**Kick-off: electric ball screw cylinder, size 63**

Builders of packaging and assembly machines want to replace air cylinders with servo axes without redrawing their frames. We will offer an electric ball screw cylinder that bolts up where a size 63 air cylinder sat.

**Volume:** 500 a year with a 200 mm stroke. Other strokes will follow to order, changing as few parts as possible.

**Performance**
- 2,000 N push and pull, continuous; 250 mm/s.
- Moves 200 kg upright and holds it with the power off.
- Returns to a position within 0.05 mm.
- Knows its position after a power cut, without a homing run.
- The machine guides the load sideways but does not stop the rod turning. The rod must hold its angle within 1° either way.
- 250 km of travel at full thrust.

**Fits to**
- Front face: four female M8 on a 56.5 mm square, as ISO 15552 size 63.
- Rod: male M16 x 1.5 stud, 32 mm long.
- The customer's 220 V, 750 W servo drive, in the cabinet.
- The magnetic switches for T-slots that customers already stock.

**Room and mass:** at most 450 mm long retracted, stud included, and 190 x 95 mm across, not counting the customer's cable plugs. At most 9 kg.

**Environment:** 5 to 40 °C, dust and splashing water, IP54.

**Service:** grease and wearing drive parts must be reachable with the front face still bolted to the machine.

**Shop and suppliers:** we have CNC turning and milling, sawing, grinding, sheet cutting and bending, welding and assembly. Regular suppliers do extrusion, casting, forging, moulding, heat treatment, plating and anodising, and the trade houses stock bearings, seals, motors and transmission parts.

The designer's answer:

## What 2,000 N at 250 mm/s asks of screw and motor

Thrust times speed is 500 W, so a 750 W motor fits if the lead suits it. An 80-frame servo of that power gives 2.4 N m at 3,000 rpm. A 5 mm lead turns 3,000 rpm into 250 mm/s. At 77% overall efficiency the thrust is 2.4 x 2π / 0.005 x 0.77 = 2,300 N. A 10 mm lead would run at half the speed but ask 2,000 x 0.010 / 2π / 0.77 = 4.1 N m, more than this motor gives continuously.

I take a rolled 16 x 5 screw rated at 8,100 N dynamic. Its life at full thrust is (8,100 / 2,000)³ = 66 million turns, or 332 km.

A ball screw drives back. 200 kg puts 1,962 x 0.005 / 2π = 1.6 N m on it before friction, so the motor carries a 4 N m spring-applied brake. A multi-turn absolute encoder keeps count of the 40 turns in a stroke, with a cell at the drive.

## Motor beside the barrel

In line, the 296 mm body, 60.5 mm of rod and stud and the 135 mm motor already make 491.5 mm, before any coupling. That breaks the 450 mm limit, so the motor stands beside the barrel and the length is 403.5 mm.

Two equal gears would each need an 82.5 mm pitch diameter and a lubricated case. A toothed belt needs a channel 54 mm wide. Two 27-tooth AT5 pulleys and a 300 mm belt give (300 − 135) / 2 = 82.5 mm centres, which leaves 5 mm between motor and barrel.

The motor's peak of 7.1 N m pulls 7.1 / 0.0215 = 330 N. The belt, 20 mm wide, should carry about 465 N at this speed, an estimate to be tested. Only the screw pulley has flanges, and its lower one screws on, so the belt slides on squarely from the rear. The motor moves 2.5 mm inward and 1.5 mm outward in slots, and is clamped by four M5 screws into two tapped steel strips.

## Holding the screw against thrust and belt pull

A back-to-back pair of 7201 angular-contact bearings takes thrust both ways and the pull of the overhung pulley. In push, the outer rings bear on a 6 mm shoulder of the bearing block. In pull, they bear on a steel retainer held by four M5 screws. A spacer and an M12 x 1 locknut close the preload. The locknut stands partly inside the pulley, which saves housing height.

The screw's free end runs in a small bearing in an acetal sleeve that slides inside the rod.

## Keeping the rod from turning

A square rod would stop rotation but cannot use a round bush and wiper. Instead, two acetal blocks on the piston run in grooves of the barrel. At 2,000 N the nut's torque is about 1.8 N m, or 28 N on each block at 32 mm radius. On 24 x 2 mm of flank that is 0.6 MPa. A single block would see twice the pressure and push the piston sideways.

The grooves stay as extruded, 10.5 mm wide for 10 mm blocks. This allows about 0.5° each way, or 0.014 mm of stroke in all.

## Body and rod

The barrel is extruded 6063-T6, and 500 a year use 130 m of section. The die gives the switch slots, guide grooves and screw ports. The shop saws, bores, faces and taps. Another stroke changes the barrel, rod tube and screw.

Housing, bearing block and front cap are milled from 6061-T6, with the round seats of block and cap turned in one chucking. At this volume a casting would still need nearly all these faces machined. The aluminium body parts weigh about 2.8 kg; in steel they would weigh about 8 kg and break the mass limit.

The rod is hard-chromed C45, 32 mm outside and bored 20 mm to pass over the screw and its tip sleeve. The rod end's collar bears on 135 mm² of the tube. There 2,000 N adds at most 15 MPa to the 126 MPa from tightening with 17 kN, and C45 yields at about 300 MPa or more. A PTFE-lined bush in the cap and two acetal rings on the piston guide the rod.

The 56.5 mm square has to hold the cap on and also offer the customer's M8 threads. Four sleeve screws do both: an M8 shank into the barrel, and an M8 thread inside the head.

Some mounts centre on the 45 mm boss of ISO 15552. On a flat face, M8 bolts in 9 mm holes would let them shift 0.5 mm each way. The cap therefore has that boss, 4 mm high, with the wiper inside it. It is turned from the front, with the cap centred on its spigot.

The piston, retainer, spacer, sleeve screws, rod end and pulley flange are turned from bar. The rear cover and nut strips are laser-cut.

## Bought parts, leads and air

Motor, screw set, bearings, pulleys, belt, locking bush, rod bush, wiper, buffers, seals and standard screws are bought. Both motor sockets face away from the barrel, and no wire runs in the cylinder until the screw gets its brake. A magnet ring on the piston works switches in the barrel's slots.

O-rings seal both barrel ends, sponge seals the rear cover and a wiper seals the rod. At full speed the rod displaces 804 mm² x 250 mm/s = 200 cm³/s, which passes a filtered breather.

## Building and servicing it

1. The piston gets its magnets, rings and blocks, and is screwed to the ball nut. Tip bearing, sleeve, rod tube and rod end follow.
2. The screw passes through the bearings in their block; spacer, locknut and pulley close it from below.
3. This core stands on the housing, and the greased barrel slides over it. Four M8 screws from below clamp housing, block and barrel.
4. Cap, sleeve screws, motor, belt, pulley flange and rear cover follow. A wedge between motor and bearing block sets about 150 N a strand.

The belt is changed through the rear cover; an upright load must be propped first. For greasing, the rod runs out 110 mm, the breather is unscrewed, and a needle nozzle reaches the nut's nipple through the port.

## Check against the brief

The model that follows does not yet have the screw's own brake, the longer body that braking on end switches needs, or the longer rod tube that brings the stud to its place; all three hold up its release.

- **Stroke, speed, thrust:** met; 200 mm, 250 mm/s, 2,300 N.
- **200 kg upright, held without power:** met while the belt is whole, with 4 N m against 1.6 N m; missed if it breaks. The belt lies between brake and screw, so a broken belt drops the load. Machines with people below need a second catch. The screw itself must get a spring-applied brake, with a switch that applies it when the belt breaks; its size and the fall before it grips have to be worked out, within the 46.5 mm and 0.9 kg still free, which the longer body and rod tube share.
- **Return within 0.05 mm:** to be tested. Rod rotation uses 0.014 mm, which leaves 0.036 mm for nut play and belt. The order for the screw set does not limit the play yet, and must.
- **Position after a power cut:** met, while the drive's cell is good.
- **Rod angle within 1°:** to be tested; clearance gives about 0.5°, and twist in the extrusion adds to it.
- **250 km:** not yet shown. The screw's 332 km is for a steady 2,000 N, and a tenth more load brings it down to 250 km. The mean load with shocks and acceleration has to be worked out, and a nut of higher rating taken if it exceeds 2,200 N. Bearings, guide blocks, belt and bush are to be tested; the blocks run at 0.6 MPa x 0.25 m/s = 0.15 MPa m/s.
- **Size:** met as drawn; 403.5 mm long, 84 mm wide and 171 mm across, over the motor's sockets, with the motor fully outward.
- **Mass:** met on estimate as drawn, 7.7 kg; a tally of the pieces comes nearer 8.1 kg. To be weighed, and again with the screw's brake and the longer body and rod tube.
- **Front face:** met for thread size, spacing and the 45 mm centring boss. The threads start 5.8 mm behind the face, so mounting bolts must reach past that.
- **Rod stud:** met for thread and length; M16 x 1.5, 32 mm long, with thread on the outer 28 mm. Missed for place: it starts 28.5 mm before the front face, and on an ISO 15552 cylinder 37 mm. The rod tube must grow by 8.5 mm, out of the 46.5 mm still free.
- **Drive and switches:** met for 220 V, 750 W and two T-slots on each face. Whether the encoder suits each customer's drive, and how the switches respond to the magnet, is to be tested.
- **IP54 and 5 to 40 °C:** to be tested. The motor flange closes dry so that it can slide, and is the likeliest leak. The breather's filter must also pass the air at full speed.
- **Service in place:** met for the belt and the nut's grease. To reach nut or guide blocks, the load is taken off the rod and the core is drawn out at the rear; barrel and cap stay on the machine.
- **500 a year:** not shown; the shop's hours per cylinder have to be worked out.
- **Other strokes:** met; only barrel, rod tube and screw change.

Two limits remain. Each end buffer gives 2 mm and takes about 4 J, while 200 kg at full speed holds 6.3 J and the turning parts about 8 J more, so the buffers back up the software limits but do not stop a full-speed crash. Switches in the barrel's slots must make the drive brake before the piston reaches a buffer; the way this takes has to be worked out, and lengthens the body. At the motor's peak torque the 330 N pull would exceed the 300 N of both strands' tension, and one strand would go slack. The drive is therefore set to at most 5 N m, twice the rated torque, which pulls 5 / 0.0215 = 233 N; the instructions in the box give this setting. Tooth jump is to be tested, and the motor's shaft must be checked for the 300 N.

design.py (build123d, millimetres) builds the pieces and their assembly, and ends with product, the parts list, where each made piece names the folder of its shop programs. Its other words: bodies: what moves as one, the first standing still; joins: how the copies of a body hold; joints: a tree, each at 0 in the pose drawn; flexible: thin and springy; stops: copies that meet at the end of a range; couples: gears, screws, belts and cables; cables: drawn only; order: each copy with the way it comes from, and how far; show: about six seconds of the product at work; stands: false if it is held, hung or bolted down; mounted: what a wall, door or bench holds; carries: the load of its use; yearly: how many are made in a year; spec: the ratings, loads, sizes and flows of such a product; drives: what moves each axis; tools: tool points with their payload; unit: two parts of one bought reducer or screw. Part 1 of 2:

FILE: design.py
"""Rod-style electric cylinder, size 63: 16 x 5 ball screw, 200 stroke, 750 W servo beside the barrel on a 1:1 toothed belt."""
import math

from build123d import *


# ---- Axis
STROKE = 200
OVERTRAVEL = 2  # to each buffer
LEAD = 5
CENTRES = 82.5  # screw to motor
MOTOR_X = -CENTRES

# ---- Fits, threads and edges
SLIP = 0.04  # off a spigot that is pushed in by hand
LEAD_IN = 0.5
EDGE = 0.8
CLEARANCE = {2: 2.4, 3: 3.4, 4: 4.5, 5: 5.5, 8: 9}
TAP_DRILL = {2: 1.6, 3: 2.5, 4: 3.3, 5: 4.2, 8: 6.8}
PITCH = {2: 0.4, 3: 0.5, 4: 0.7, 5: 0.8, 8: 1.25}
SOCKET_HEAD = {3: (5.5, 2.5), 4: (7, 3), 5: (8.5, 4), 8: (13, 6)}  # ISO 4762: head, key
BUTTON_HEAD = {5: (9.5, 2.75, 3)}  # ISO 7380: head, height, key
WASHER = {5: (5.3, 10, 1)}  # ISO 7089: bore, outside, thickness
PAN_HEAD = {2: (4, 1.6), 3: (5.6, 2.4)}  # ISO 7045: head, height
SUNK_HEAD = 2.24  # ISO 10642: head over thread
DRILL_POINT = 140
KEY_AF, KEY_PILOT, CHIP_ROOM = 8.1, 8.2, 0.8  # broached sockets for an 8 mm key

# ---- Body: the bolt square is that of ISO 15552, size 63
BODY = 75
BODY_L = 96 + STROKE
BOLT_SQUARE = 56.5
BOLTS = [(i * BOLT_SQUARE / 2, j * BOLT_SQUARE / 2) for i, j in ((1, 1), (-1, 1), (-1, -1), (1, -1))]
SPIGOT_D, SPIGOT_H = 69, 5
SEAL_BORE, SEAL_CORD = 66, 1.5
SEAL_ROOT, SEAL_GROOVE = 66.6, 2
DOWEL_AT, DOWEL_D, DOWEL_L, DOWEL_DEPTH, DOWEL_PRESS = (34, 22), 2.5, 16, 9, 0.02
BUFFER_OD, BUFFER_ID, BUFFER_H, BUFFER_SEAT = 61, 56, 7, SPIGOT_H  # gives 2 before metal meets metal
BEAD_D, BEAD_H = 62.2, 1.5  # holds a buffer in the undercut of its seat

# ---- Belt housing
HOUSING_L, HOUSING_W, HOUSING_H, HOUSING_R = 163, 84, 47, 8
HOUSING_X = MOTOR_X - HOUSING_W / 2 + HOUSING_L / 2
DECK = 10
DECK_Z = HOUSING_H - DECK
RIM, REBATE = 1.5, 5.2  # round the inset cover
CHANNEL_W = 54
BAY_L, BAY_W, BAY_R = 74.6, 14.5, 5.5  # room for a nut strip
SLIDE, TAKE_UP = 4, 1.5  # travel of the motor in its slots, and how much of it lies outward of the belt's centres
SLIDE_X = MOTOR_X - TAKE_UP + SLIDE / 2
PULLEY_WAY = 46
PILOT_WAY, PILOT_WAY_DEPTH = 70.2, 3.5
BOLT_WELL, BOLT_SEAT_Z = 14, DECK_Z + 3  # the heads sink into the deck, clear of the belt's edge
COVER_T, COVER_GAP, COVER_Z = 4, 0.3, 0.2
GASKET_T = 1.5  # closed-cell nitrile sponge, squeezed to the thickness of the washers that lie in it
COVER_WASHER = (4.1, 8, 1)  # DIN 988: bore, outside, thickness
COVER_SCREWS = [(x, y) for y in (33.5, -33.5) for x in (-97, -64, 8)]
COVER_TAP = 9.5
PRY_X, PRY_W, PRY_IN, PRY_H, PRY_R = -80.5, 10, 4.5, 7, 2.5  # lets a screwdriver under the cover's edge
STRIP_W, STRIP_T = 10, 6

# ---- Bearing block and fixed bearings 7201
FLANGE_T = 8
BEARING_ID, BEARING_OD, BEARING_W = 12, 32, 10
BEARING_PROUD = 2  # the pair stands out of its seat and centres the retainer
ABUTMENT_D, ABUTMENT_T = 26, 6
BOSS_D, BOSS_H = 52, 2 * BEARING_W - BEARING_PROUD + ABUTMENT_T - FLANGE_T
RETAINER_D, RETAINER_T, RETAINER_CIRCLE, RETAINER_RECESS = 54, 5, 41, BEARING_OD + 0.1
RETAINER_TAP = 13
SPACER_D, SPACER_T = 18, 5
LOCKNUT_D, LOCKNUT_AF, LOCKNUT_H = 22, 19, 7
PAD_D, PAD_L = 2.4, 1.5

# ---- Barrel
CAP_H, CAP_R = 28, 7
BARREL_L, BARREL_R = BODY_L - FLANGE_T - CAP_H, 10
BORE, EXTRUDED_BORE = 63, 62.2  # finished and as it leaves the die
SLOT_SPACING, SLOT_MOUTH = 33, 5.5
DIE_R = 0.4  # on the slots' mouths and in the grooves' corners
SLOT_W, SLOT_DEPTH, SLOT_LIP, SLOT_R = 6.5, 5, 1.2, 2.5  # for T-slot magnet switches
GROOVE_W, GROOVE_FLOOR = 10.5, 33.8  # guide grooves, as extruded: 0.25 beside each block and 0.5 over it
SOCKET_DEPTH = SPIGOT_H + 0.5
SOCKET_LEAD = (0.55, 1.5)  # 20 degrees for the O-ring, as ISO 3601-2: radial, axial
BORE_LEAD = (1.2, 2)  # for the wear rings: radial, axial
BARREL_TAP = 20
PORT_D, PORT_PITCH, PORT_Z = 8, 1, 182  # M8 x 1: holds the breather, and is the grease gun's way to the ball nut
BREATHER_AF, BREATHER_H, BREATHER_HOLE = 10, 3, 2.5
BREATHER_THREAD, BREATHER_ROOM, FILTER_T = 6, 5, 2
PORT_SEAL = (8.2, 11.5, 1)  # DIN 7603: bore, outside, thickness

# ---- Front cap
WELL_D, WELL_DEPTH, WELL_EDGE = 12.5, 23, 0.4
NOSE_ROOM_D, NOSE_ROOM_Z = 42, 2
BUSH_OD, BUSH_L, BUSH_PRESS = 36, 20, 0.06
LAND_D = 33
WIPER_OD, WIPER_BASE, WIPER_NECK, WIPER_LIP = 40, 4, 38, 1.5
CENTRING_D, CENTRING_H = 45 - 0.16, 4  # the boss of ISO 15552, 45 d11; the wiper sits in it
FRONT_H = CAP_H + CENTRING_H
WIPER_Z = FRONT_H - 1 - WIPER_BASE
SLEEVE_HEAD_D, SLEEVE_HEAD_H = 12, 22
SLEEVE_SHANK, SLEEVE_KEY_DEPTH, SLEEVE_TAP, SLEEVE_DRILL = 22, 4, 15.5, 17.5
SLEEVE_PLAIN, SLEEVE_FILLET = 3, 0.4  # the thread runs out in the full shank, as on an ISO 4762 screw

# ---- Rod
ROD_D, ROD_PLAY, ROD_OUT = 32, 0.08, 26  # 0.02 of chrome a side leaves f7
ROD_BORE = 20
ROD_NOSE = (2, 3)  # lead-in for the wiper: radial, axial
FLATS_AF, FLATS_L, FLATS_TURN = 27, 7.5, -12
FINE_PITCH = 1.5
PISTON_JOINT, END_JOINT, JOINT_L = 24, 22, 16  # M24 x 1.5 at the piston, M22 x 1.5 under the flats
JOINT_PILOT, JOINT_PILOT_L = 1, 3  # over the thread's diameter; length
JOINT_PILOT_DEPTH = JOINT_PILOT_L + 0.5  # in the tube, so that a plug seats on its shoulder alone
JOINT_NECK, JOINT_RELIEF = 2.2, 3  # under the thread's diameter; length
JOINT_TAP, JOINT_BORED, JOINT_TAPER = 17, 20, 2
COLLAR_D, COLLAR_H, COLLAR_EDGE = FLATS_AF, 2.5, 1  # lies on the tube's end
STUD_D, STUD_L = 16, 32  # M16 x 1.5, ISO 15552 rod thread
STUD_KEY_DEPTH = 10
STUD_RELIEF_D, STUD_RELIEF, STUD_CHAMFER = 13.8, 3, 1.2
JAM_AF, JAM_H, JAM_TURN = 24, 8, 17  # ISO 4035
JAM_SEAT_D, JAM_SEAT_H = 20, 1  # at the stud's root, under the jam nut
JAM_Z = COLLAR_H + JAM_SEAT_H

# ---- Ball screw 1605 with a DIN 69051 flanged nut
SCREW_D, TRACK_L, BALL_D, BALL_CIRCLE = 16, 280, 3.2, 16.4
JOURNAL_L, LOCK_THREAD_L = 24, 8.5
DRIVE_D, DRIVE_L = 10, 15
TIP_D, TIP_L, TIP_STEP_D, TIP_STEP = 8, 8, 10, 2
TIP_BEARING_OD, TIP_BEARING_W = 16, 5
CLIP_GROOVE, CLIP_OD, CLIP_T = 6, 12, 0.7
NUT_D, NUT_L, NUT_FLANGE_D, NUT_FLANGE_T, NUT_FLATS, NUT_CIRCLE = 28, 42, 48, 10, 40, 38
NUT_TURN = -67.5  # brings the nut's nipple round to the side of the barrel's port
NUT_HOLES = [NUT_TURN + side + step for side in (0, 180) for step in (-45, 0, 45)]
NIPPLE_D, NIPPLE_AF, NIPPLE_H, NIPPLE_THREAD = 6, 7, 3, 6.5  # DIN 3405 A M6, in the nut's own port; faces the barrel's port at a stroke of 110
GREASE_TAP, GREASE_D = 8, 2.5
TIP_SLEEVE_D, TIP_SLEEVE_L, TIP_SLEEVE_HOLE, TIP_SLEEVE_SLIT = ROD_BORE - 0.15, 8, 14, 2
TIP_LIP_D, TIP_LIP, TIP_SEAT_L = 15, 1.5, TIP_BEARING_W + 0.1

# ---- Piston, heights from its skirt
PISTON_D, PISTON_L = 62, 42
SKIRT_BORE, SKIRT_DEPTH = 49, 13
NOSE_D, NOSE_TOP, NOSE_AF = 40, 49, 36  # the flats hold it while the rod is tightened
NUT_ROOM_TOP, PISTON_HOLE = 45.5, 17
NUT_SEAT_D = NUT_D + 0.05
NUT_TAP = 12
RING_OD, RING_T, RING_W, RING_SLIT, RING_Z = 62.8, 1.5, 4, 2, (1.5, 36.3)
RING_ID = RING_OD - 2 * RING_T
MAGNET_OD, MAGNET_ID, MAGNET_W, MAGNET_Z, MAGNET_GAP = 61, 55, 4, 26, 12  # in halves, between the guide blocks
GROOVE_PLAY = 0.2
NIPPLE_WAY, NIPPLE_Z = 9, SKIRT_DEPTH - NUT_FLANGE_T / 2  # notch in the skirt
VENT_D, VENT_DEPTH = 3, 8  # lets the air in the rod out into the barrel
# Each guide block bears on 24 x 2 of greased groove: 0.6 MPa at rated thrust, 0.15 MPa m/s at full speed.
GUIDE_L, GUIDE_W, GUIDE_H, GUIDE_R, GUIDE_Z, GUIDE_FLOOR, GUIDE_PLAY = 28, 10, 6.8, 2, PISTON_L / 2, 26.5, 0.06
GUIDE_WELL_D, GUIDE_WELL, GUIDE_TAP, GUIDE_EDGE = 6, 3.3, 7.5, 0.2

# ---- Belt AT5-300 and pulleys: 7.1 N m pull 330 N, and 12 teeth in mesh bear 465 N at 3000 rpm
BELT_PITCH, BELT_TEETH, BELT_W, BELT_BACK = 5, 60, 20, 1.5
BELT_TOOTH = (3.6, 2.5, 1.2)  # root, tip, height
TEETH, PULLEY_D, FACE_W = 27, 41.75, 21
PITCH_R = TEETH * BELT_PITCH / (2 * math.pi)
GAP_FLOOR, FLANK_ANGLE, TIP_R = 2.7, 25, 0.6  # the AT5 groove of ISO 17396
CHEEK_D, CHEEK_FLARE, FIXED_CHEEK_T = 48, 0.5, 1
CHEEK_T, CHEEK_BORE, CHEEK_SPIGOT, CHEEK_CIRCLE, CHEEK_TAP = 2.5, 25, 1, 33.5, 7  # the flange that screws on
CHEEK_ANGLES = (0, 120, 240)
RECESS_D, RECESS = 27, 3.5  # in the screw pulley, for the locking bush's collar and the flange's spigot
LOCK_D, LOCK_L, LOCK_COLLAR_D, LOCK_COLLAR = 23, 13, 25.5, 2  # keyless locking bush 10 x 23
LOCK_CIRCLE, LOCK_SCREW, LOCK_SLIT = 17.5, 4, 1
WHEEL_L = CHEEK_T + FACE_W + FIXED_CHEEK_T  # teeth of the motor pulley
HUB_D, HUB_L, PULLEY_PLAY = 36, 10, 0.02
MOTOR_KEY = (6, 25, 3.5, 2.8)  # DIN 6885: width, length, depth in shaft, depth in hub
SET_D, SET_L, SET_Z = 4, 6, WHEEL_L + HUB_L / 2
SET_ANGLES = (0, 90)  # one on the key, one on the shaft
MOTOR_PHASE = 180 / TEETH

# ---- Servo motor, 80 frame: pilot 70, holes on a 90 circle, shaft 19 x 35; heights from its flange
MOTOR_W, MOTOR_R, MOTOR_FLANGE_T = 80, 5, 8
MOTOR_CIRCLE, MOTOR_HOLE = 90, 6
MOTOR_SQUARE = MOTOR_CIRCLE / math.sqrt(2)
PILOT_D, PILOT_H, SHAFT_D, SHAFT_L = 70, 3, 19, 35
SCALLOP, SCALLOP_R, SCALLOP_EDGE = 24, 7.8, 2.5
FRAME_L, BRAKE_CASE_L, END_COVER_L = 77, 37, 18
END_COVER_Z = FRAME_L + BRAKE_CASE_L
CROWN_D, CROWN_H, CROWN_R, CROWN_BLEND = 62, 3, 1.8, 1
SEAM = 0.5  # chamfer on both sides of the joint under the end cover
NOTCH_AT, NOTCH_R, NOTCH_FLOOR = (-35.5, -19.5), 4.5, 8
PAD_OUT, PAD_W, PAD_H = 3, 26, 27
POWER_OUT, POWER_W, POWER_H, POWER_Z = 5.5, 26, 24, 62
SHROUD_W, SHROUD_H, SHROUD_WALL = 22, 14, 1.2
POWER_SCREWS, POWER_FLANGE = (19, 20), 2
LEAD_WAY_W, LEAD_WAY_X = 15, -38
FEEDBACK_Y, FEEDBACK_W, FEEDBACK_H, FEEDBACK_OUT = 16.5, 20, 15, 6
BOARD_PLUG_Y = 11.5
STATOR_D, STATOR_BORE, STATOR_Z, STATOR_L, STATOR_TEETH = 70, 42, 28, 38, 12
COIL_ID, COIL_OD, COIL_END, TOOTH_W, TOOTH_GAP = 45, 62, 7, 6, 2
ROTOR_D, ROTOR_POLES, ROTOR_MAGNET = 41, 10, 3
FRONT_BEARING, FRONT_BEARING_Z = (20, 47, 14), 4  # 6204
REAR_BEARING, REAR_BEARING_Z = (15, 35, 11), 77  # 6202
SHAFT_SEAL = (20, 32, 5)
BRAKE_D, BRAKE_Z, BRAKE_COIL_L, BRAKE_PLATE, BRAKE_DISC_D, BRAKE_DISC_T = 66, 90, 14, 3, 52, 3
TAIL_D, TAIL_BASE, TAIL_TOP = 8, 112, 122
CODE_DISC_D, CODE_DISC_Z, BOARD_D, BOARD_Z, BOARD_T, BOARD_POSTS = 30, 118, 48, 123, 1.6, 41

# ---- Heights above the floor, rod retracted
BARREL_Z = HOUSING_H + FLANGE_T
CAP_Z = BARREL_Z + BARREL_L
TOP_Z = CAP_Z + CAP_H
SHOULDER_Z = BARREL_Z + BEARING_PROUD
BEARING_Z = SHOULDER_Z - 2 * BEARING_W
LOCKNUT_Z = BEARING_Z - SPACER_T - LOCKNUT_H
LOCK_Z = SHOULDER_Z - JOURNAL_L - LOCK_THREAD_L - LOCK_L
PULLEY_Z = LOCK_Z - RECESS
BELT_Z = PULLEY_Z + (FACE_W - BELT_W) / 2
REAR_BUFFER_Z = BARREL_Z + SPIGOT_H - BUFFER_SEAT
FRONT_BUFFER_Z = CAP_Z - SPIGOT_H + BUFFER_SEAT - BUFFER_H
PISTON_Z = REAR_BUFFER_Z + BUFFER_H + OVERTRAVEL
NUT_Z = PISTON_Z + SKIRT_DEPTH - NUT_FLANGE_T
ROD_Z = PISTON_Z + NOSE_TOP
ROD_TOP = TOP_Z + ROD_OUT
ROD_L = ROD_TOP - ROD_Z
STUD_TOP = ROD_TOP + COLLAR_H + STUD_L
TIP_BEARING_Z = SHOULDER_Z + TRACK_L + TIP_STEP
MOTOR_KEY_Z = HOUSING_H - SHAFT_L + 2 + MOTOR_KEY[1] / 2

UP = (Align.CENTER, Align.CENTER, Align.MIN)
DOWN = (Align.CENTER, Align.CENTER, Align.MAX)


# ---------------------------------------------------------------- Sketches that several pieces use
def polar(radius, angle):
    return radius * math.cos(math.radians(angle)), radius * math.sin(math.radians(angle))


def half_section(*points):
    """Half the section of a round piece, from (diameter, z) points."""
    with BuildSketch(Plane.XZ, mode=Mode.PRIVATE) as section:
        with BuildLine():
            Polyline(*[(d / 2, z) for d, z in points], close=True)
        make_face()
    return section.sketch


def ring_section(bore, outside, z, height):
    return half_section((bore, z), (outside, z), (outside, z + height), (bore, z + height))


def blind_section(d, depth, thread=None, tapped=0):
    """Half the section of a drilled hole that goes down from z = 0, tapped at its mouth if a thread is given."""
    point = d / 2 / math.tan(math.radians(DRILL_POINT / 2))
    mouth = [(thread, 0), (thread, -tapped), (d, -tapped)] if thread else [(d, 0)]
    return half_section((0, 0), *mouth, (d, -depth), (0, -depth - point))


def drilled(thread, tapped):
    """Depth of the tap drill's full diameter."""
    return tapped + 3 * PITCH[thread]


def hole_tool(d, depth, thread=None, tapped=0):
    with BuildPart(mode=Mode.PRIVATE) as tool:
        revolve(blind_section(d, depth, thread, tapped), Axis.Z)
    return tool.part


def tap_tool(thread, tapped):
    return hole_tool(TAP_DRILL[thread], drilled(thread, tapped), thread, tapped)


def spigot_points(z, way):
    """The outside of a barrel spigot with its O-ring groove, from its root at z; way is 1 upward, -1 downward."""
    d, land = SPIGOT_D - SLIP, (SPIGOT_H - SEAL_GROOVE) / 2
    steps = [(d, 0), (d, land), (SEAL_ROOT, land), (SEAL_ROOT, land + SEAL_GROOVE), (d, land + SEAL_GROOVE),
             (d, SPIGOT_H - LEAD_IN), (d - 2 * LEAD_IN, SPIGOT_H)]
    return [(across, z + way * h) for across, h in steps]


def joint_points(d, z, way):
    """The outside of a plug for the rod tube: pilot, relief and fine thread of diameter d."""
    pilot, root, neck = d + JOINT_PILOT - SLIP, d - JOINT_NECK, JOINT_PILOT_L + JOINT_RELIEF
    steps = [(pilot, 0), (pilot, JOINT_PILOT_L), (root, JOINT_PILOT_L), (root, neck), (d, neck), (d, JOINT_L - 1), (d - 2, JOINT_L)]
    return [(across, z + way * h) for across, h in steps]


def hex_socket(across_flats, z):
    with BuildSketch(Plane.XY.offset(z), mode=Mode.PRIVATE) as socket:
        RegularPolygon(across_flats / 2, 6, major_radius=False)
    return socket.sketch


def pry_notch():
    with BuildSketch(mode=Mode.PRIVATE) as notch:
        with Locations((PRY_X, HOUSING_W / 2)):
            RectangleRounded(PRY_W, 2 * PRY_IN, PRY_R)
    return notch.sketch


def belt_room():
    """Plan of the room for the belt and the two nut strips."""
    with BuildSketch(mode=Mode.PRIVATE) as room:
        Circle(CHANNEL_W / 2)
        Rectangle(MOTOR_SQUARE / 2 - SLIDE_X, CHANNEL_W, align=(Align.MAX, Align.CENTER))
        with Locations((SLIDE_X, 0)), GridLocations(MOTOR_SQUARE, 0, 2, 1):
            RectangleRounded(BAY_W, BAY_L, BAY_R)
    return room.sketch


def housing_outline(inset=0):
    with BuildSketch(mode=Mode.PRIVATE) as outline:
        with Locations((HOUSING_X, 0)):
            RectangleRounded(HOUSING_L - 2 * inset, HOUSING_W - 2 * inset, HOUSING_R - inset)
    return outline.sketch


# ---------------------------------------------------------------- Belt housing
def make_belt_housing():
    with BuildPart() as housing:
        extrude(housing_outline(), HOUSING_H)
        chamfer(housing.edges().group_by(Axis.Z)[-1], EDGE)
        chamfer(housing.edges().group_by(Axis.Z)[0], LEAD_IN)
        extrude(housing_outline(RIM), REBATE, mode=Mode.SUBTRACT)
        extrude(belt_room(), DECK_Z, mode=Mode.SUBTRACT)
        extrude(pry_notch(), PRY_H, mode=Mode.SUBTRACT)
        with Locations(Plane.XY.rotated((180, 0, 0))), Locations(*BOLTS):
            CounterBoreHole(CLEARANCE[8] / 2, BOLT_WELL / 2, BOLT_SEAT_Z, HOUSING_H)
        with Locations(*[Location((x, y, REBATE), (180, 0, 0)) for x, y in COVER_SCREWS]):
            add(tap_tool(4, COVER_TAP), mode=Mode.SUBTRACT)
        deck = Plane.XY.offset(HOUSING_H)
        with BuildSketch(deck), Locations((SLIDE_X, 0)):
            SlotCenterToCenter(SLIDE, PULLEY_WAY)
            with GridLocations(MOTOR_SQUARE, MOTOR_SQUARE, 2, 2):
                SlotCenterToCenter(SLIDE, CLEARANCE[5])
        extrude(amount=-DECK, mode=Mode.SUBTRACT)
        with BuildSketch(deck), Locations((SLIDE_X, 0)):
            SlotCenterToCenter(SLIDE, PILOT_WAY)
        extrude(amount=-PILOT_WAY_DEPTH, mode=Mode.SUBTRACT)
        with Locations(deck):
            CounterSinkHole(BOSS_D / 2, BOSS_D / 2 + LEAD_IN, DECK + 1, 90)
            with Locations(DOWEL_AT):
                add(hole_tool(DOWEL_D, DOWEL_DEPTH - FLANGE_T / 2), mode=Mode.SUBTRACT)
    return housing.part


def make_rear_cover():
    with BuildPart() as cover:
        extrude(housing_outline(RIM + COVER_GAP), COVER_T)
        with Locations(*[Location((x, y, 0), (180, 0, 0)) for x, y in COVER_SCREWS]):
            CounterSinkHole(CLEARANCE[4] / 2, SUNK_HEAD * 4 / 2, COVER_T, 90)
    return cover.part


def make_cover_gasket():
    with BuildPart() as gasket:
        extrude(housing_outline(RIM + COVER_GAP), GASKET_T)
        extrude(belt_room(), GASKET_T, mode=Mode.SUBTRACT)
        extrude(pry_notch(), GASKET_T, mode=Mode.SUBTRACT)
        with Locations(*COVER_SCREWS):
            Hole(COVER_WASHER[1] / 2)
    return gasket.part


def make_nut_strip():
    with BuildPart() as strip:
        with BuildSketch():
            SlotCenterToCenter(MOTOR_SQUARE, STRIP_W, rotation=90)
        extrude(amount=STRIP_T)
        with GridLocations(0, MOTOR_SQUARE, 1, 2):
            Hole(5 / 2)
    return strip.part


# ---------------------------------------------------------------- Fixed end of the screw
def block_bore_points():
    """The inside of the bearing block from the top down: seat of buffer and retainer, bearing seat and abutment."""
    top, seat = FLANGE_T + SPIGOT_H, ABUTMENT_T - BOSS_H
    return [(BUFFER_OD + 2 * LEAD_IN, top), (BUFFER_OD, top - LEAD_IN), (BUFFER_OD, FLANGE_T), (BEARING_OD + 2 * LEAD_IN, FLANGE_T),
            (BEARING_OD, FLANGE_T - LEAD_IN), (BEARING_OD, seat), (ABUTMENT_D, seat), (ABUTMENT_D, -BOSS_H)]


def make_bearing_block():
    boss = BOSS_D - SLIP
    with BuildPart() as block:
        with BuildSketch():
            RectangleRounded(BODY, BODY, BARREL_R)
            Circle(BOSS_D / 2 - 1, mode=Mode.SUBTRACT)
        extrude(amount=FLANGE_T)
        revolve(half_section((0, -BOSS_H), (boss - 2 * LEAD_IN, -BOSS_H), (boss, LEAD_IN - BOSS_H), (boss, 0),
                             *spigot_points(FLANGE_T, 1), (0, FLANGE_T + SPIGOT_H)), Axis.Z)
        revolve(half_section((0, FLANGE_T + SPIGOT_H), *block_bore_points(), (0, -BOSS_H)), Axis.Z, mode=Mode.SUBTRACT)
        with Locations((0, 0, FLANGE_T + SPIGOT_H - BUFFER_SEAT)):
            Cylinder(BEAD_D / 2, BEAD_H, align=UP, mode=Mode.SUBTRACT)
        with Locations(*BOLTS):
            Hole(CLEARANCE[8] / 2)
        with Locations(DOWEL_AT):
            Hole((DOWEL_D - DOWEL_PRESS) / 2)
        with Locations((0, 0, FLANGE_T)), PolarLocations(RETAINER_CIRCLE / 2, 4):
            add(tap_tool(5, RETAINER_TAP), mode=Mode.SUBTRACT)
    return block.part


def retainer_bore_points():
    """The inside of the retainer from below: lead-in, recess for the upper bearing and lip."""
    return [(RETAINER_RECESS + 2 * LEAD_IN, 0), (RETAINER_RECESS, LEAD_IN), (RETAINER_RECESS, BEARING_PROUD), (ABUTMENT_D, BEARING_PROUD),
            (ABUTMENT_D, RETAINER_T)]


def make_bearing_retainer():
    """Screwed down solid on the block; its underside is ground to suit the measured pair, so that the lip nips the outer rings by 0.02."""
    with BuildPart() as retainer:
        revolve(half_section(*retainer_bore_points(), (RETAINER_D, RETAINER_T), (RETAINER_D, LEAD_IN), (RETAINER_D - 2 * LEAD_IN, 0)), Axis.Z)
        with Locations((0, 0, RETAINER_T)), PolarLocations(RETAINER_CIRCLE / 2, 4):
            CounterSinkHole(CLEARANCE[5] / 2, SUNK_HEAD * 5 / 2, RETAINER_T, 90)
    return retainer.part


def make_spacer():
    with BuildPart() as spacer:
        Cylinder(SPACER_D / 2, SPACER_T, align=UP)
        with Locations((0, 0, SPACER_T)):
            CounterSinkHole((BEARING_ID + SLIP) / 2, BEARING_ID / 2 + LEAD_IN, SPACER_T, 90)
    return spacer.part


# ---------------------------------------------------------------- Barrel and front cap
def barrel_section(bore=BORE):
    """The section: bore with two guide grooves, four screw ports and eight switch slots."""
    with BuildSketch(mode=Mode.PRIVATE) as slot:
        with Locations((-(SLOT_DEPTH + SLOT_LIP) / 2, 0)):
            Rectangle(SLOT_DEPTH - SLOT_LIP, SLOT_W)
        fillet(slot.vertices().group_by(Axis.X)[0], SLOT_R)
        Rectangle(2 * SLOT_LIP, SLOT_MOUTH)
    with BuildSketch(mode=Mode.PRIVATE) as section:
        RectangleRounded(BODY, BODY, BARREL_R)
        with PolarLocations(BODY / 2, 4), GridLocations(0, SLOT_SPACING, 1, 2):
            add(slot.sketch, mode=Mode.SUBTRACT)
        mouth = (SLOT_SPACING + SLOT_MOUTH) / 2 + 0.1
        fillet([v for v in section.vertices() if max(abs(v.X), abs(v.Y)) > BODY / 2 - 0.1 and min(abs(v.X), abs(v.Y)) < mouth], DIE_R)
        Circle(bore / 2, mode=Mode.SUBTRACT)
        RectangleRounded(2 * GROOVE_FLOOR, GROOVE_W, DIE_R, mode=Mode.SUBTRACT)
        with Locations(*BOLTS):
            Circle(TAP_DRILL[8] / 2, mode=Mode.SUBTRACT)
    return section.sketch


def barrel_mouth_points():
    """The inside of either end of the barrel, by depth: lead-in for the O-ring, socket, and lead-in for the piston."""
    return [(SPIGOT_D + 2 * SOCKET_LEAD[0], 0), (SPIGOT_D, SOCKET_LEAD[1]), (SPIGOT_D, SOCKET_DEPTH), (BORE + 2 * BORE_LEAD[0], SOCKET_DEPTH),
            (BORE, SOCKET_DEPTH + BORE_LEAD[1])]


def make_barrel():
    mouth = [(0, 0), *barrel_mouth_points(), (0, SOCKET_DEPTH + BORE_LEAD[1])]
    with BuildPart() as barrel:
        extrude(barrel_section(), BARREL_L)
        for z, way in ((0, 1), (BARREL_L, -1)):
            revolve(half_section(*[(across, z + way * h) for across, h in mouth]), Axis.Z, mode=Mode.SUBTRACT)
            with Locations(*[(x, y, z) for x, y in BOLTS]):
                Hole(8 / 2, BARREL_TAP)
        with Locations(Location((*DOWEL_AT, 0), (180, 0, 0)), (*DOWEL_AT, BARREL_L)):
            add(hole_tool(DOWEL_D, DOWEL_DEPTH), mode=Mode.SUBTRACT)
        with Locations(Location((0, -BODY / 2, PORT_Z - BARREL_Z), (90, 0, 0))):
            Hole(PORT_D / 2, BODY / 4)
    return barrel.part


def cap_bore_points():
    """The inside of the front cap from its spigot up: buffer seat, room for the piston's nose, bush seat and land."""
    return [(BUFFER_OD + 2 * LEAD_IN, -SPIGOT_H), (BUFFER_OD, LEAD_IN - SPIGOT_H), (BUFFER_OD, BUFFER_SEAT - SPIGOT_H),
            (NOSE_ROOM_D, BUFFER_SEAT - SPIGOT_H), (NOSE_ROOM_D, NOSE_ROOM_Z), (BUSH_OD + 2 * LEAD_IN, NOSE_ROOM_Z),
            (BUSH_OD, NOSE_ROOM_Z + LEAD_IN), (BUSH_OD, NOSE_ROOM_Z + BUSH_L), (LAND_D, NOSE_ROOM_Z + BUSH_L), (LAND_D, FRONT_H)]


def make_front_cap():
    with BuildPart() as cap:
        with BuildSketch():
            RectangleRounded(BODY, BODY, CAP_R)
        extrude(amount=CAP_H)
        chamfer(cap.edges().group_by(Axis.Z)[-1], EDGE)
        revolve(half_section((0, 0), *spigot_points(0, -1), (0, -SPIGOT_H)), Axis.Z)
        revolve(half_section((0, CAP_H), (CENTRING_D, CAP_H), (CENTRING_D, FRONT_H - LEAD_IN), (CENTRING_D - 2 * LEAD_IN, FRONT_H),
                             (0, FRONT_H)), Axis.Z)
        revolve(half_section((0, -SPIGOT_H), *cap_bore_points(), (0, FRONT_H)), Axis.Z, mode=Mode.SUBTRACT)
        with Locations((0, 0, BUFFER_SEAT - SPIGOT_H)):
            Cylinder(BEAD_D / 2, BEAD_H, align=DOWN, mode=Mode.SUBTRACT)
        with Locations((0, 0, WIPER_Z)):
            Cylinder(WIPER_OD / 2, WIPER_BASE, align=UP, mode=Mode.SUBTRACT)
            Cylinder(WIPER_NECK / 2, FRONT_H - WIPER_Z, align=UP, mode=Mode.SUBTRACT)
        with Locations(*[(x, y, CAP_H) for x, y in BOLTS]):
            CounterBoreHole(CLEARANCE[8] / 2, WELL_D / 2, WELL_DEPTH, CAP_H)
            CounterSinkHole(WELL_D / 2, WELL_D / 2 + WELL_EDGE, WELL_DEPTH, 90)
        with Locations(Location((*DOWEL_AT, 0), (180, 0, 0))):
            add(hole_tool(DOWEL_D - DOWEL_PRESS, DOWEL_DEPTH), mode=Mode.SUBTRACT)
    return cap.part


def make_sleeve_screw():
    """Holds the cap to the barrel; the M8 in its head is the mounting thread.
    Of quenched and tempered bar, its full M8 yields at 27 kN; a mounting bolt 8.8 at 25 N m pulls 18."""
    with BuildPart() as screw:
        revolve(half_section((0, -SLEEVE_SHANK), (8 - 2, -SLEEVE_SHANK), (8, 1 - SLEEVE_SHANK), (8, 0), (SLEEVE_HEAD_D, 0),
                             (SLEEVE_HEAD_D, SLEEVE_HEAD_H - LEAD_IN), (SLEEVE_HEAD_D - 2 * LEAD_IN, SLEEVE_HEAD_H), (0, SLEEVE_HEAD_H)), Axis.Z)
        under_head = screw.edges().filter_by(GeomType.CIRCLE).filter_by_position(Axis.Z, 0, 0).sort_by(SortBy.RADIUS)[0]
        fillet(under_head, SLEEVE_FILLET)
        with Locations((0, 0, SLEEVE_HEAD_H)):
            add(hole_tool(TAP_DRILL[8], SLEEVE_DRILL, 8, SLEEVE_TAP), mode=Mode.SUBTRACT)
            Hole(KEY_PILOT / 2, SLEEVE_KEY_DEPTH + CHIP_ROOM)
        extrude(hex_socket(KEY_AF, SLEEVE_HEAD_H), -SLEEVE_KEY_DEPTH, mode=Mode.SUBTRACT)
    return screw.part


# ---------------------------------------------------------------- Piston and rod
ROD_SOCKETS = [(PISTON_JOINT, 0, 1), (END_JOINT, ROD_L, -1)]
PISTON_GROOVES = [(RING_ID, z, RING_W + GROOVE_PLAY) for z in RING_Z] + [(MAGNET_ID, MAGNET_Z, MAGNET_W + GROOVE_PLAY)]


def piston_bore_points():
    return [(SKIRT_BORE + 2 * LEAD_IN, 0), (SKIRT_BORE, LEAD_IN), (SKIRT_BORE, SKIRT_DEPTH), (NUT_SEAT_D + 2 * LEAD_IN, SKIRT_DEPTH),
            (NUT_SEAT_D, SKIRT_DEPTH + LEAD_IN), (NUT_SEAT_D, NUT_ROOM_TOP), (PISTON_HOLE, NUT_ROOM_TOP)]


def make_piston():
    with BuildPart() as piston:
        revolve(half_section((PISTON_D - 2 * LEAD_IN, 0), (PISTON_D, LEAD_IN), (PISTON_D, PISTON_L - LEAD_IN), (PISTON_D - 2 * LEAD_IN, PISTON_L),
                             (NOSE_D, PISTON_L), (NOSE_D, NOSE_TOP - LEAD_IN), (NOSE_D - 2 * LEAD_IN, NOSE_TOP), *joint_points(PISTON_JOINT, NOSE_TOP, 1),
                             (PISTON_HOLE, NOSE_TOP + JOINT_L), *reversed(piston_bore_points())), Axis.Z)
        for root, z, width in PISTON_GROOVES:
            revolve(ring_section(root, PISTON_D, z, width), Axis.Z, mode=Mode.SUBTRACT)
        with Locations(*[Location((*polar(NUT_CIRCLE / 2, a), SKIRT_DEPTH), (180, 0, 0)) for a in NUT_HOLES]):
            add(tap_tool(5, NUT_TAP), mode=Mode.SUBTRACT)
        for side in (1, -1):
            floor = Plane((side * GUIDE_FLOOR, 0, GUIDE_Z), x_dir=(0, 0, 1), z_dir=(side, 0, 0))
            with BuildSketch(floor):
                RectangleRounded(GUIDE_L + GUIDE_PLAY, GUIDE_W + GUIDE_PLAY, GUIDE_R)
            extrude(amount=GUIDE_H, mode=Mode.SUBTRACT)
            with Locations(floor):
                add(tap_tool(3, GUIDE_TAP), mode=Mode.SUBTRACT)
        with Locations((0, 0, PISTON_L)), GridLocations(NOSE_AF + NOSE_D, 0, 2, 1):
            Box(NOSE_D, NOSE_D, NOSE_TOP - PISTON_L, align=UP, mode=Mode.SUBTRACT)
        with BuildSketch(Plane.XZ.offset(PISTON_D / 2)):
            SlotCenterToCenter(2 * NIPPLE_Z, NIPPLE_WAY, rotation=90)
        extrude(amount=-PISTON_D / 4, mode=Mode.SUBTRACT)
        with Locations(Location((0, NOSE_D / 2, NUT_ROOM_TOP), (-90, 0, 0))):
            add(hole_tool(VENT_D, VENT_DEPTH), mode=Mode.SUBTRACT)
    return piston.part


def make_wear_ring():
    with BuildPart() as ring:
        revolve(ring_section(RING_ID, RING_OD, 0, RING_W), Axis.Z)
        with Locations((0, RING_OD / 2)):
            Box(RING_SLIT, RING_OD / 2, RING_W, align=UP, mode=Mode.SUBTRACT)
    return ring.part


def make_guide_block():
    with BuildPart() as block:
        with BuildSketch():
            RectangleRounded(GUIDE_L, GUIDE_W, GUIDE_R)
        extrude(amount=GUIDE_H)
        chamfer(block.edges().group_by(Axis.Z)[-1], GUIDE_EDGE)
        with Locations((0, 0, GUIDE_H)):
            CounterBoreHole(CLEARANCE[3] / 2, GUIDE_WELL_D / 2, GUIDE_WELL)
    return block.part


def sleeve_bore_points():
    """The inside of the tip sleeve from below: lead-in, lip and floor."""
    floor = TIP_LIP + TIP_SEAT_L
    return [(TIP_BEARING_OD + 0.2, 0), (TIP_LIP_D, TIP_LIP - LEAD_IN), (TIP_LIP_D, floor), (TIP_SLEEVE_HOLE, floor), (TIP_SLEEVE_HOLE, TIP_SLEEVE_L)]


def make_tip_sleeve():
    """Slit, so that it springs over the tip bearing and the air in the rod passes it; inside the rod it has no room to open."""
    with BuildPart() as sleeve:
        Cylinder(TIP_SLEEVE_D / 2, TIP_SLEEVE_L, align=UP)
        chamfer(sleeve.edges().filter_by(GeomType.CIRCLE), LEAD_IN)
        revolve(half_section((0, 0), *sleeve_bore_points(), (0, TIP_SLEEVE_L)), Axis.Z, mode=Mode.SUBTRACT)
        with Locations((0, 0, TIP_LIP)):
            Cylinder(TIP_BEARING_OD / 2, TIP_SEAT_L, align=UP, mode=Mode.SUBTRACT)
        with Locations((0, TIP_SLEEVE_D / 2)):
            Box(TIP_SLEEVE_SLIT, TIP_SLEEVE_D, TIP_SLEEVE_L, align=UP, mode=Mode.SUBTRACT)
    return sleeve.part


def rod_socket_points(d):
    """The inside of an end of the rod tube, by depth: lead-in, pilot, fine thread of diameter d, its core and the taper to the bore."""
    pilot, core = d + JOINT_PILOT, d - FINE_PITCH
    return [(pilot + 0.6, 0), (pilot, 0.3), (pilot, JOINT_PILOT_DEPTH), (d, JOINT_PILOT_DEPTH), (d, JOINT_TAP), (core, JOINT_TAP),
            (core, JOINT_BORED), (ROD_BORE, JOINT_BORED + JOINT_TAPER)]


def make_rod_tube():
    d = ROD_D - ROD_PLAY
    with BuildPart() as rod:
        revolve(half_section((ROD_BORE, 0), (d - 2 * LEAD_IN, 0), (d, LEAD_IN), (d, ROD_L - ROD_NOSE[1]), (d - 2 * ROD_NOSE[0], ROD_L),
                             (ROD_BORE, ROD_L)), Axis.Z)
        for joint, z, way in ROD_SOCKETS:
            socket = [(0, 0), *rod_socket_points(joint), (0, JOINT_BORED + JOINT_TAPER)]
            revolve(half_section(*[(across, z + way * h) for across, h in socket]), Axis.Z, mode=Mode.SUBTRACT)
        with Locations((0, 0, ROD_L)), GridLocations(FLATS_AF + ROD_D, 0, 2, 1):
            Box(ROD_D, ROD_D, FLATS_L, align=DOWN, mode=Mode.SUBTRACT)
    return rod.part


def make_rod_end():
    """A key in its tip draws the collar down on the tube's end: 70 N m give 17 kN on 135 mm2."""
    top, neck = COLLAR_H + STUD_L, JAM_Z + STUD_RELIEF
    with BuildPart() as end:
        revolve(half_section((0, -JOINT_L), *reversed(joint_points(END_JOINT, 0, -1)), (COLLAR_D, 0), (COLLAR_D, COLLAR_H - COLLAR_EDGE),
                             (COLLAR_D - 2 * COLLAR_EDGE, COLLAR_H), (JAM_SEAT_D, COLLAR_H), (JAM_SEAT_D, JAM_Z), (STUD_RELIEF_D, JAM_Z),
                             (STUD_RELIEF_D, neck), (STUD_D, neck), (STUD_D, top - STUD_CHAMFER), (STUD_D - 2 * STUD_CHAMFER, top), (0, top)), Axis.Z)
        with Locations((0, 0, top)):
            add(hole_tool(KEY_PILOT, STUD_KEY_DEPTH + CHIP_ROOM), mode=Mode.SUBTRACT)
        extrude(hex_socket(KEY_AF, top), -STUD_KEY_DEPTH, mode=Mode.SUBTRACT)
    return end.part


# ---------------------------------------------------------------- Belt drive; the pulleys are stock AT5 wheels, bored and tapped to order
def toothed_outline():
    """The section of a pulley, with a groove on +x."""
    rim, depth = PULLEY_D / 2, BELT_TOOTH[2]
    mouth = GAP_FLOOR + 2 * depth * math.tan(math.radians(FLANK_ANGLE))
    with BuildSketch(mode=Mode.PRIVATE) as outline:
        Circle(rim)
        with PolarLocations(rim, TEETH):
            Polygon((0, mouth / 2), (-depth, GAP_FLOOR / 2), (-depth, -GAP_FLOOR / 2), (0, -mouth / 2), align=None, mode=Mode.SUBTRACT)
        fillet([v for v in outline.vertices() if math.hypot(v.X, v.Y) > rim - 0.01], TIP_R)
    return outline.sketch


def make_screw_pulley():
    """z = 0 is the lower end of the teeth. The upper flange comes fitted; the locknut stands in the top of the bore."""
    top = FACE_W + FIXED_CHEEK_T
    with BuildPart() as wheel:
        extrude(toothed_outline(), FACE_W)
        revolve(half_section((0, FACE_W), (PULLEY_D, FACE_W), (CHEEK_D, FACE_W + CHEEK_FLARE), (CHEEK_D, top), (0, top)), Axis.Z)
        revolve(half_section((0, 0), (RECESS_D + LEAD_IN, 0), (RECESS_D, LEAD_IN / 2), (RECESS_D, RECESS), (LOCK_D + 2 * LEAD_IN, RECESS),
                             (LOCK_D, RECESS + LEAD_IN), (LOCK_D, top), (0, top)), Axis.Z, mode=Mode.SUBTRACT)
        with Locations(*[Location((*polar(CHEEK_CIRCLE / 2, a), 0), (180, 0, 0)) for a in CHEEK_ANGLES]):
            add(tap_tool(3, CHEEK_TAP), mode=Mode.SUBTRACT)
    return wheel.part


def make_locking_bush():
    """Four screws draw its two slit cones together, and these squeeze shaft and hub; the cones are drawn as one"""
    head, key = SOCKET_HEAD[LOCK_SCREW]
    with BuildPart() as bush:
        revolve(half_section((DRIVE_D, -LOCK_COLLAR), (LOCK_COLLAR_D, -LOCK_COLLAR), (LOCK_COLLAR_D, 0), (LOCK_D, 0), (LOCK_D, LOCK_L - LEAD_IN),
                             (LOCK_D - 2 * LEAD_IN, LOCK_L), (DRIVE_D, LOCK_L)), Axis.Z)
        Box(LOCK_COLLAR_D, LOCK_SLIT, 2 * LOCK_L, align=(Align.MIN, Align.CENTER, Align.CENTER), mode=Mode.SUBTRACT)
        with Locations((0, 0, -LOCK_COLLAR)), PolarLocations(LOCK_CIRCLE / 2, 4, 45):
            Cylinder(head / 2, LOCK_SCREW, align=DOWN)
        with BuildSketch(Plane.XY.offset(-LOCK_COLLAR - LOCK_SCREW)), PolarLocations(LOCK_CIRCLE / 2, 4, 45):
            RegularPolygon(key / 2, 6, major_radius=False)
        extrude(amount=0.55 * LOCK_SCREW, mode=Mode.SUBTRACT)
    return bush.part


def make_motor_pulley():
    """Without flanges, so that the belt slides on and off from the open end."""
    bore, top = SHAFT_D + PULLEY_PLAY, WHEEL_L + HUB_L
    with BuildPart() as wheel:
        extrude(toothed_outline(), WHEEL_L)
        revolve(half_section((0, WHEEL_L), (HUB_D, WHEEL_L), (HUB_D, top - LEAD_IN), (HUB_D - 2 * LEAD_IN, top), (0, top)), Axis.Z)
        with Locations((0, 0, top)):
            CounterSinkHole(bore / 2, bore / 2 + LEAD_IN, top, 90)
        Box(bore / 2 + MOTOR_KEY[3], MOTOR_KEY[0], top, align=(Align.MIN, Align.CENTER, Align.MIN), mode=Mode.SUBTRACT)
        with Locations(*[Pos(0, 0, SET_Z) * Rot(0, 0, a) * Rot(0, 90, 0) for a in SET_ANGLES]):
            Cylinder(SET_D / 2, HUB_D, align=UP, mode=Mode.SUBTRACT)
    return wheel.part


def flange_points():
    """The belt's side of the pulley flange from its bore outward: spigot, seat and flare."""
    spigot = RECESS_D - SLIP
    return [(spigot - LEAD_IN, CHEEK_SPIGOT), (spigot, CHEEK_SPIGOT - LEAD_IN / 2), (spigot, 0), (PULLEY_D, 0), (CHEEK_D, -CHEEK_FLARE)]


def make_pulley_flange():
    """Screws onto the screw pulley once the belt is on; z = 0 lies against the teeth."""
    with BuildPart() as flange:
        revolve(half_section((CHEEK_BORE, CHEEK_SPIGOT), *flange_points(), (CHEEK_D, -CHEEK_T), (CHEEK_BORE, -CHEEK_T)), Axis.Z)
        with Locations(*[Location((*polar(CHEEK_CIRCLE / 2, a), -CHEEK_T), (180, 0, 0)) for a in CHEEK_ANGLES]):
            CounterSinkHole(CLEARANCE[3] / 2, SUNK_HEAD * 3 / 2, CHEEK_T, 90)
    return flange.part


def belt_tooth_place(run):
    """Where the belt lies on the pulleys' rims after this run of its pitch line, with x pointing outward."""
    rim, quarter = PULLEY_D / 2, TEETH * BELT_PITCH / 4
    half_loop = 2 * quarter + CENTRES
    side, run = (1, run) if run <= half_loop else (-1, 2 * half_loop - run)
    on_strand = min(max(run - quarter, 0), CENTRES)
    angle = math.degrees((run - on_strand) / PITCH_R)
    x, y = polar(rim, angle)
    return Location((x - on_strand, side * y), side * angle)


def make_timing_belt():
    root, tip, height = BELT_TOOTH
    with BuildPart() as belt:
        with BuildSketch():
            with Locations((MOTOR_X / 2, 0)):
                SlotCenterToCenter(CENTRES, PULLEY_D + 2 * BELT_BACK)
                SlotCenterToCenter(CENTRES, PULLEY_D, mode=Mode.SUBTRACT)
            with Locations(*[belt_tooth_place(k * BELT_PITCH) for k in range(BELT_TEETH)]):
                Polygon((0.1, root / 2), (-height, tip / 2), (-height, -tip / 2), (0.1, -root / 2), align=None)
        extrude(amount=BELT_W)
    return belt.part


# ---------------------------------------------------------------- Ball screw set, bought with its ends machined
def make_ball_screw():
    """z = 0 is the shoulder that bears on the fixed bearings."""
    thread_end, tip = -JOURNAL_L - LOCK_THREAD_L, TRACK_L + TIP_STEP
    clip = tip + TIP_BEARING_W
    with BuildPart() as turn:  # one turn of the ball track
        with BuildLine():
            Helix(LEAD, LEAD, BALL_CIRCLE / 2)
        with BuildSketch(Plane.XZ), Locations((BALL_CIRCLE / 2, 0)):
            Circle(BALL_D / 2)
        sweep(is_frenet=True)
    with BuildPart() as screw:
        revolve(half_section((0, thread_end - DRIVE_L), (DRIVE_D - 1, thread_end - DRIVE_L), (DRIVE_D, thread_end - DRIVE_L + LEAD_IN),
                             (DRIVE_D, thread_end), (BEARING_ID - 1, thread_end), (BEARING_ID, thread_end + LEAD_IN), (BEARING_ID, 0),
                             (SCREW_D, 0), (SCREW_D, TRACK_L), (TIP_STEP_D, TRACK_L), (TIP_STEP_D, tip), (TIP_D, tip),
                             (TIP_D, tip + TIP_L - LEAD_IN), (TIP_D - 1, tip + TIP_L), (0, tip + TIP_L)), Axis.Z)
        with Locations(*[(0, 0, z) for z in range(LEAD, TRACK_L - 2 * LEAD + 2, LEAD)]):
            add(turn.part, mode=Mode.SUBTRACT)
        revolve(ring_section(CLIP_GROOVE, TIP_D, clip, CLIP_T + 0.05), Axis.Z, mode=Mode.SUBTRACT)
    return screw.part


def make_ball_nut():
    with BuildPart() as nut:
        with BuildSketch():
            Circle(NUT_FLANGE_D / 2)
            Rectangle(NUT_FLANGE_D, NUT_FLATS, rotation=NUT_TURN, mode=Mode.INTERSECT)
        extrude(amount=NUT_FLANGE_T)
        Cylinder(NUT_D / 2, NUT_L, align=UP)
        chamfer(nut.edges().group_by(Axis.Z)[-1], LEAD_IN)
        Hole(SCREW_D / 2 + 0.05)
        with Locations(*[polar(NUT_CIRCLE / 2, a) for a in NUT_HOLES]):
            Hole(CLEARANCE[5] / 2)
        with Locations(Location((0, -NUT_FLANGE_D / 2, NUT_FLANGE_T / 2), (90, 0, 0))):
            CounterBoreHole(GREASE_D / 2, NIPPLE_D / 2, GREASE_TAP, NUT_FLANGE_D / 2)
    return nut.part


# ---------------------------------------------------------------- Servo motor, bought as one unit; all heights from its flange
def motor_section():
    """The 80 square with a scallop at each corner for the flange screws."""
    with BuildSketch(mode=Mode.PRIVATE) as section:
        Rectangle(MOTOR_W, MOTOR_W)
        with GridLocations(2 * SCALLOP + MOTOR_W, 2 * SCALLOP + MOTOR_W, 2, 2):
            RectangleRounded(MOTOR_W, MOTOR_W, SCALLOP_R, mode=Mode.SUBTRACT)
        fillet([v for v in section.vertices() if max(abs(v.X), abs(v.Y)) > MOTOR_W / 2 - 0.1], SCALLOP_EDGE)
    return section.sketch


NOTCHES = [Rot(0, 0, 90 * k) * Pos(NOTCH_AT) for k in range(4)]
POWER_X = -MOTOR_W / 2 - PAD_OUT
FEEDBACK_X = -MOTOR_W / 2 - FEEDBACK_OUT
FEEDBACK_Z = END_COVER_Z + END_COVER_L + CROWN_H - FEEDBACK_H / 2
LEAD_Z = STATOR_Z + STATOR_L + COIL_END / 2
POWER_PAD = Pos(POWER_X, 0, POWER_Z) * Rot(0, -90, 0)
POWER_BOLTS = [POWER_PAD * Pos(i * POWER_SCREWS[0] / 2, j * POWER_SCREWS[1] / 2) for i in (-1, 1) for j in (-1, 1)]
OUTWARD = (Align.MAX, Align.CENTER, Align.CENTER)


def make_motor_frame():
    with BuildPart() as frame:
        with BuildSketch():
            RectangleRounded(MOTOR_W, MOTOR_W, MOTOR_R)
        extrude(amount=MOTOR_FLANGE_T)
        extrude(motor_section(), FRAME_L)
        Cylinder(PILOT_D / 2, PILOT_H, align=DOWN)
        with Locations((-MOTOR_W / 2, 0, FRAME_L - PAD_H / 2)):
            Box(PAD_OUT, PAD_W, PAD_H, align=OUTWARD)
        seat_top = FRONT_BEARING_Z + FRONT_BEARING[2]
        revolve(half_section((0, -PILOT_H), (SHAFT_SEAL[1], -PILOT_H), (SHAFT_SEAL[1], FRONT_BEARING_Z), (FRONT_BEARING[1], FRONT_BEARING_Z),
                             (FRONT_BEARING[1], seat_top), (STATOR_D, seat_top), (STATOR_D, FRAME_L), (0, FRAME_L)), Axis.Z, mode=Mode.SUBTRACT)
        with GridLocations(MOTOR_SQUARE, MOTOR_SQUARE, 2, 2):
            Hole(MOTOR_HOLE / 2)
        with Locations((-STATOR_BORE / 2, 0, LEAD_Z)):  # way for the leads
            Box(MOTOR_W / 2, LEAD_WAY_W, COIL_END, align=OUTWARD, mode=Mode.SUBTRACT)
        with Locations((0, 0, FRAME_L)):
            Box(-LEAD_WAY_X, LEAD_WAY_W, 2 * COIL_END, align=OUTWARD, mode=Mode.SUBTRACT)
        with Locations(*POWER_BOLTS):
            add(tap_tool(2, 5), mode=Mode.SUBTRACT)
    return frame.part


def stator_slots():
    with BuildSketch(Plane.XY.offset(STATOR_Z), mode=Mode.PRIVATE) as slots:
        Circle(COIL_OD / 2)
        Circle(COIL_ID / 2, mode=Mode.SUBTRACT)
        with PolarLocations(COIL_OD / 2, STATOR_TEETH):
            Rectangle(COIL_OD / 2, TOOTH_W, mode=Mode.SUBTRACT)
    return slots.sketch


def make_motor_stator():
    with BuildPart() as stator:
        revolve(ring_section(STATOR_BORE, STATOR_D, STATOR_Z, STATOR_L), Axis.Z)
        extrude(stator_slots(), STATOR_L, mode=Mode.SUBTRACT)
        with Locations((0, 0, STATOR_Z)), PolarLocations(STATOR_BORE / 2, STATOR_TEETH, 180 / STATOR_TEETH):
            Box(TOOTH_W, TOOTH_GAP, STATOR_L, align=UP, mode=Mode.SUBTRACT)
    return stator.part

def make_motor_winding():
    with BuildPart() as winding:
        extrude(stator_slots(), STATOR_L)
        for z in (STATOR_Z - COIL_END, STATOR_Z + STATOR_L):
            revolve(ring_section(COIL_ID, COIL_OD, z, COIL_END), Axis.Z)
    return winding.part


def make_motor_rotor():
    front_top, core = FRONT_BEARING_Z + FRONT_BEARING[2], ROTOR_D - 2 * ROTOR_MAGNET
    with BuildPart() as rotor:
        revolve(half_section((0, -SHAFT_L), (SHAFT_D - 1, -SHAFT_L), (SHAFT_D, LEAD_IN - SHAFT_L), (SHAFT_D, -PILOT_H), (FRONT_BEARING[0], -PILOT_H),
                             (FRONT_BEARING[0], front_top), (25, front_top), (25, STATOR_Z), (ROTOR_D, STATOR_Z), (ROTOR_D, STATOR_Z + STATOR_L),
                             (20, STATOR_Z + STATOR_L), (20, REAR_BEARING_Z), (REAR_BEARING[0], REAR_BEARING_Z), (REAR_BEARING[0], TAIL_BASE),
                             (TAIL_D, TAIL_BASE), (TAIL_D, TAIL_TOP), (0, TAIL_TOP)), Axis.Z)
        with Locations((0, 0, STATOR_Z)), PolarLocations(core / 2, ROTOR_POLES):  # gaps between the magnets
            Box(2 * ROTOR_MAGNET, 1.5, STATOR_L, align=(Align.MIN, Align.CENTER, Align.MIN), mode=Mode.SUBTRACT)
        with BuildSketch(Plane((SHAFT_D / 2, 0, MOTOR_KEY_Z - HOUSING_H), x_dir=(0, 0, 1), z_dir=(1, 0, 0))):
            SlotOverall(MOTOR_KEY[1], MOTOR_KEY[0])
        extrude(amount=-MOTOR_KEY[2], mode=Mode.SUBTRACT)
    return rotor.part


def make_brake_case():
    with BuildPart() as case:
        extrude(motor_section().moved(Pos(0, 0, FRAME_L)), BRAKE_CASE_L)
        chamfer(case.edges().group_by(Axis.Z)[-1], SEAM)
        seat_top = REAR_BEARING_Z + REAR_BEARING[2]
        revolve(half_section((0, FRAME_L), (REAR_BEARING[1], FRAME_L), (REAR_BEARING[1], seat_top), (30, seat_top), (30, BRAKE_Z),
                             (BRAKE_D + 2, BRAKE_Z), (BRAKE_D + 2, END_COVER_Z), (0, END_COVER_Z)), Axis.Z, mode=Mode.SUBTRACT)
        with Locations((2 - BRAKE_D / 2, 0, FRAME_L)):  # way for the brake's leads
            Box(8, LEAD_WAY_W, BRAKE_Z - FRAME_L, align=UP, mode=Mode.SUBTRACT)
        with Locations((0, 0, END_COVER_Z)), Locations(*NOTCHES):
            add(tap_tool(3, 6), mode=Mode.SUBTRACT)
    return case.part


def make_motor_brake():
    """Coil body, armature and end plate, with the posts that carry the encoder board."""
    disc = BRAKE_Z + BRAKE_COIL_L + BRAKE_PLATE
    back = disc + BRAKE_DISC_T + BRAKE_PLATE
    with BuildPart() as brake:
        revolve(ring_section(REAR_BEARING[0] + 7, BRAKE_D, BRAKE_Z, disc - BRAKE_Z), Axis.Z)
        revolve(ring_section(BRAKE_D - 4, BRAKE_D, BRAKE_Z + BRAKE_COIL_L - 0.5, 0.5), Axis.Z, mode=Mode.SUBTRACT)
        revolve(ring_section(REAR_BEARING[0] + 7, BRAKE_D, back - BRAKE_PLATE, BRAKE_PLATE), Axis.Z)
        with Locations((0, 0, disc)), PolarLocations((BRAKE_D + BRAKE_DISC_D) / 4, 3):
            Cylinder(2.5, BRAKE_DISC_T, align=UP)
        with Locations((0, 0, back)), PolarLocations(BOARD_POSTS / 2, 3):
            Cylinder(2.5, BOARD_Z - back, align=UP)
    return brake.part


def make_brake_disc():
    with BuildPart() as disc:  # released: 0.2 of air on each side
        revolve(ring_section(REAR_BEARING[0], BRAKE_DISC_D, BRAKE_Z + BRAKE_COIL_L + BRAKE_PLATE + 0.2, BRAKE_DISC_T - 0.4), Axis.Z)
    return disc.part


def make_encoder_disc():
    with BuildPart() as disc:
        revolve(ring_section(TAIL_D, TAIL_D + 6, CODE_DISC_Z - 3, 3), Axis.Z)
        revolve(ring_section(TAIL_D, CODE_DISC_D, CODE_DISC_Z, 1.5), Axis.Z)
    return disc.part


def make_encoder_board():
    with BuildPart() as board:
        with Locations((0, 0, BOARD_Z)):
            Cylinder(BOARD_D / 2, BOARD_T, align=UP)
            with Locations((0, -CODE_DISC_D / 2 + 3)):  # read head
                Box(8, 6, 2.5, align=DOWN)
        with Locations((0, 0, BOARD_Z + BOARD_T)):
            Box(10, 10, 1.5, align=UP)
            with Locations((10, 10), (10, -10)):
                Box(5, 4, 1.5, align=UP)
            with Locations((-15, BOARD_PLUG_Y)):  # plug of the feedback lead
                Box(4, 9, 5, align=UP)
    return board.part
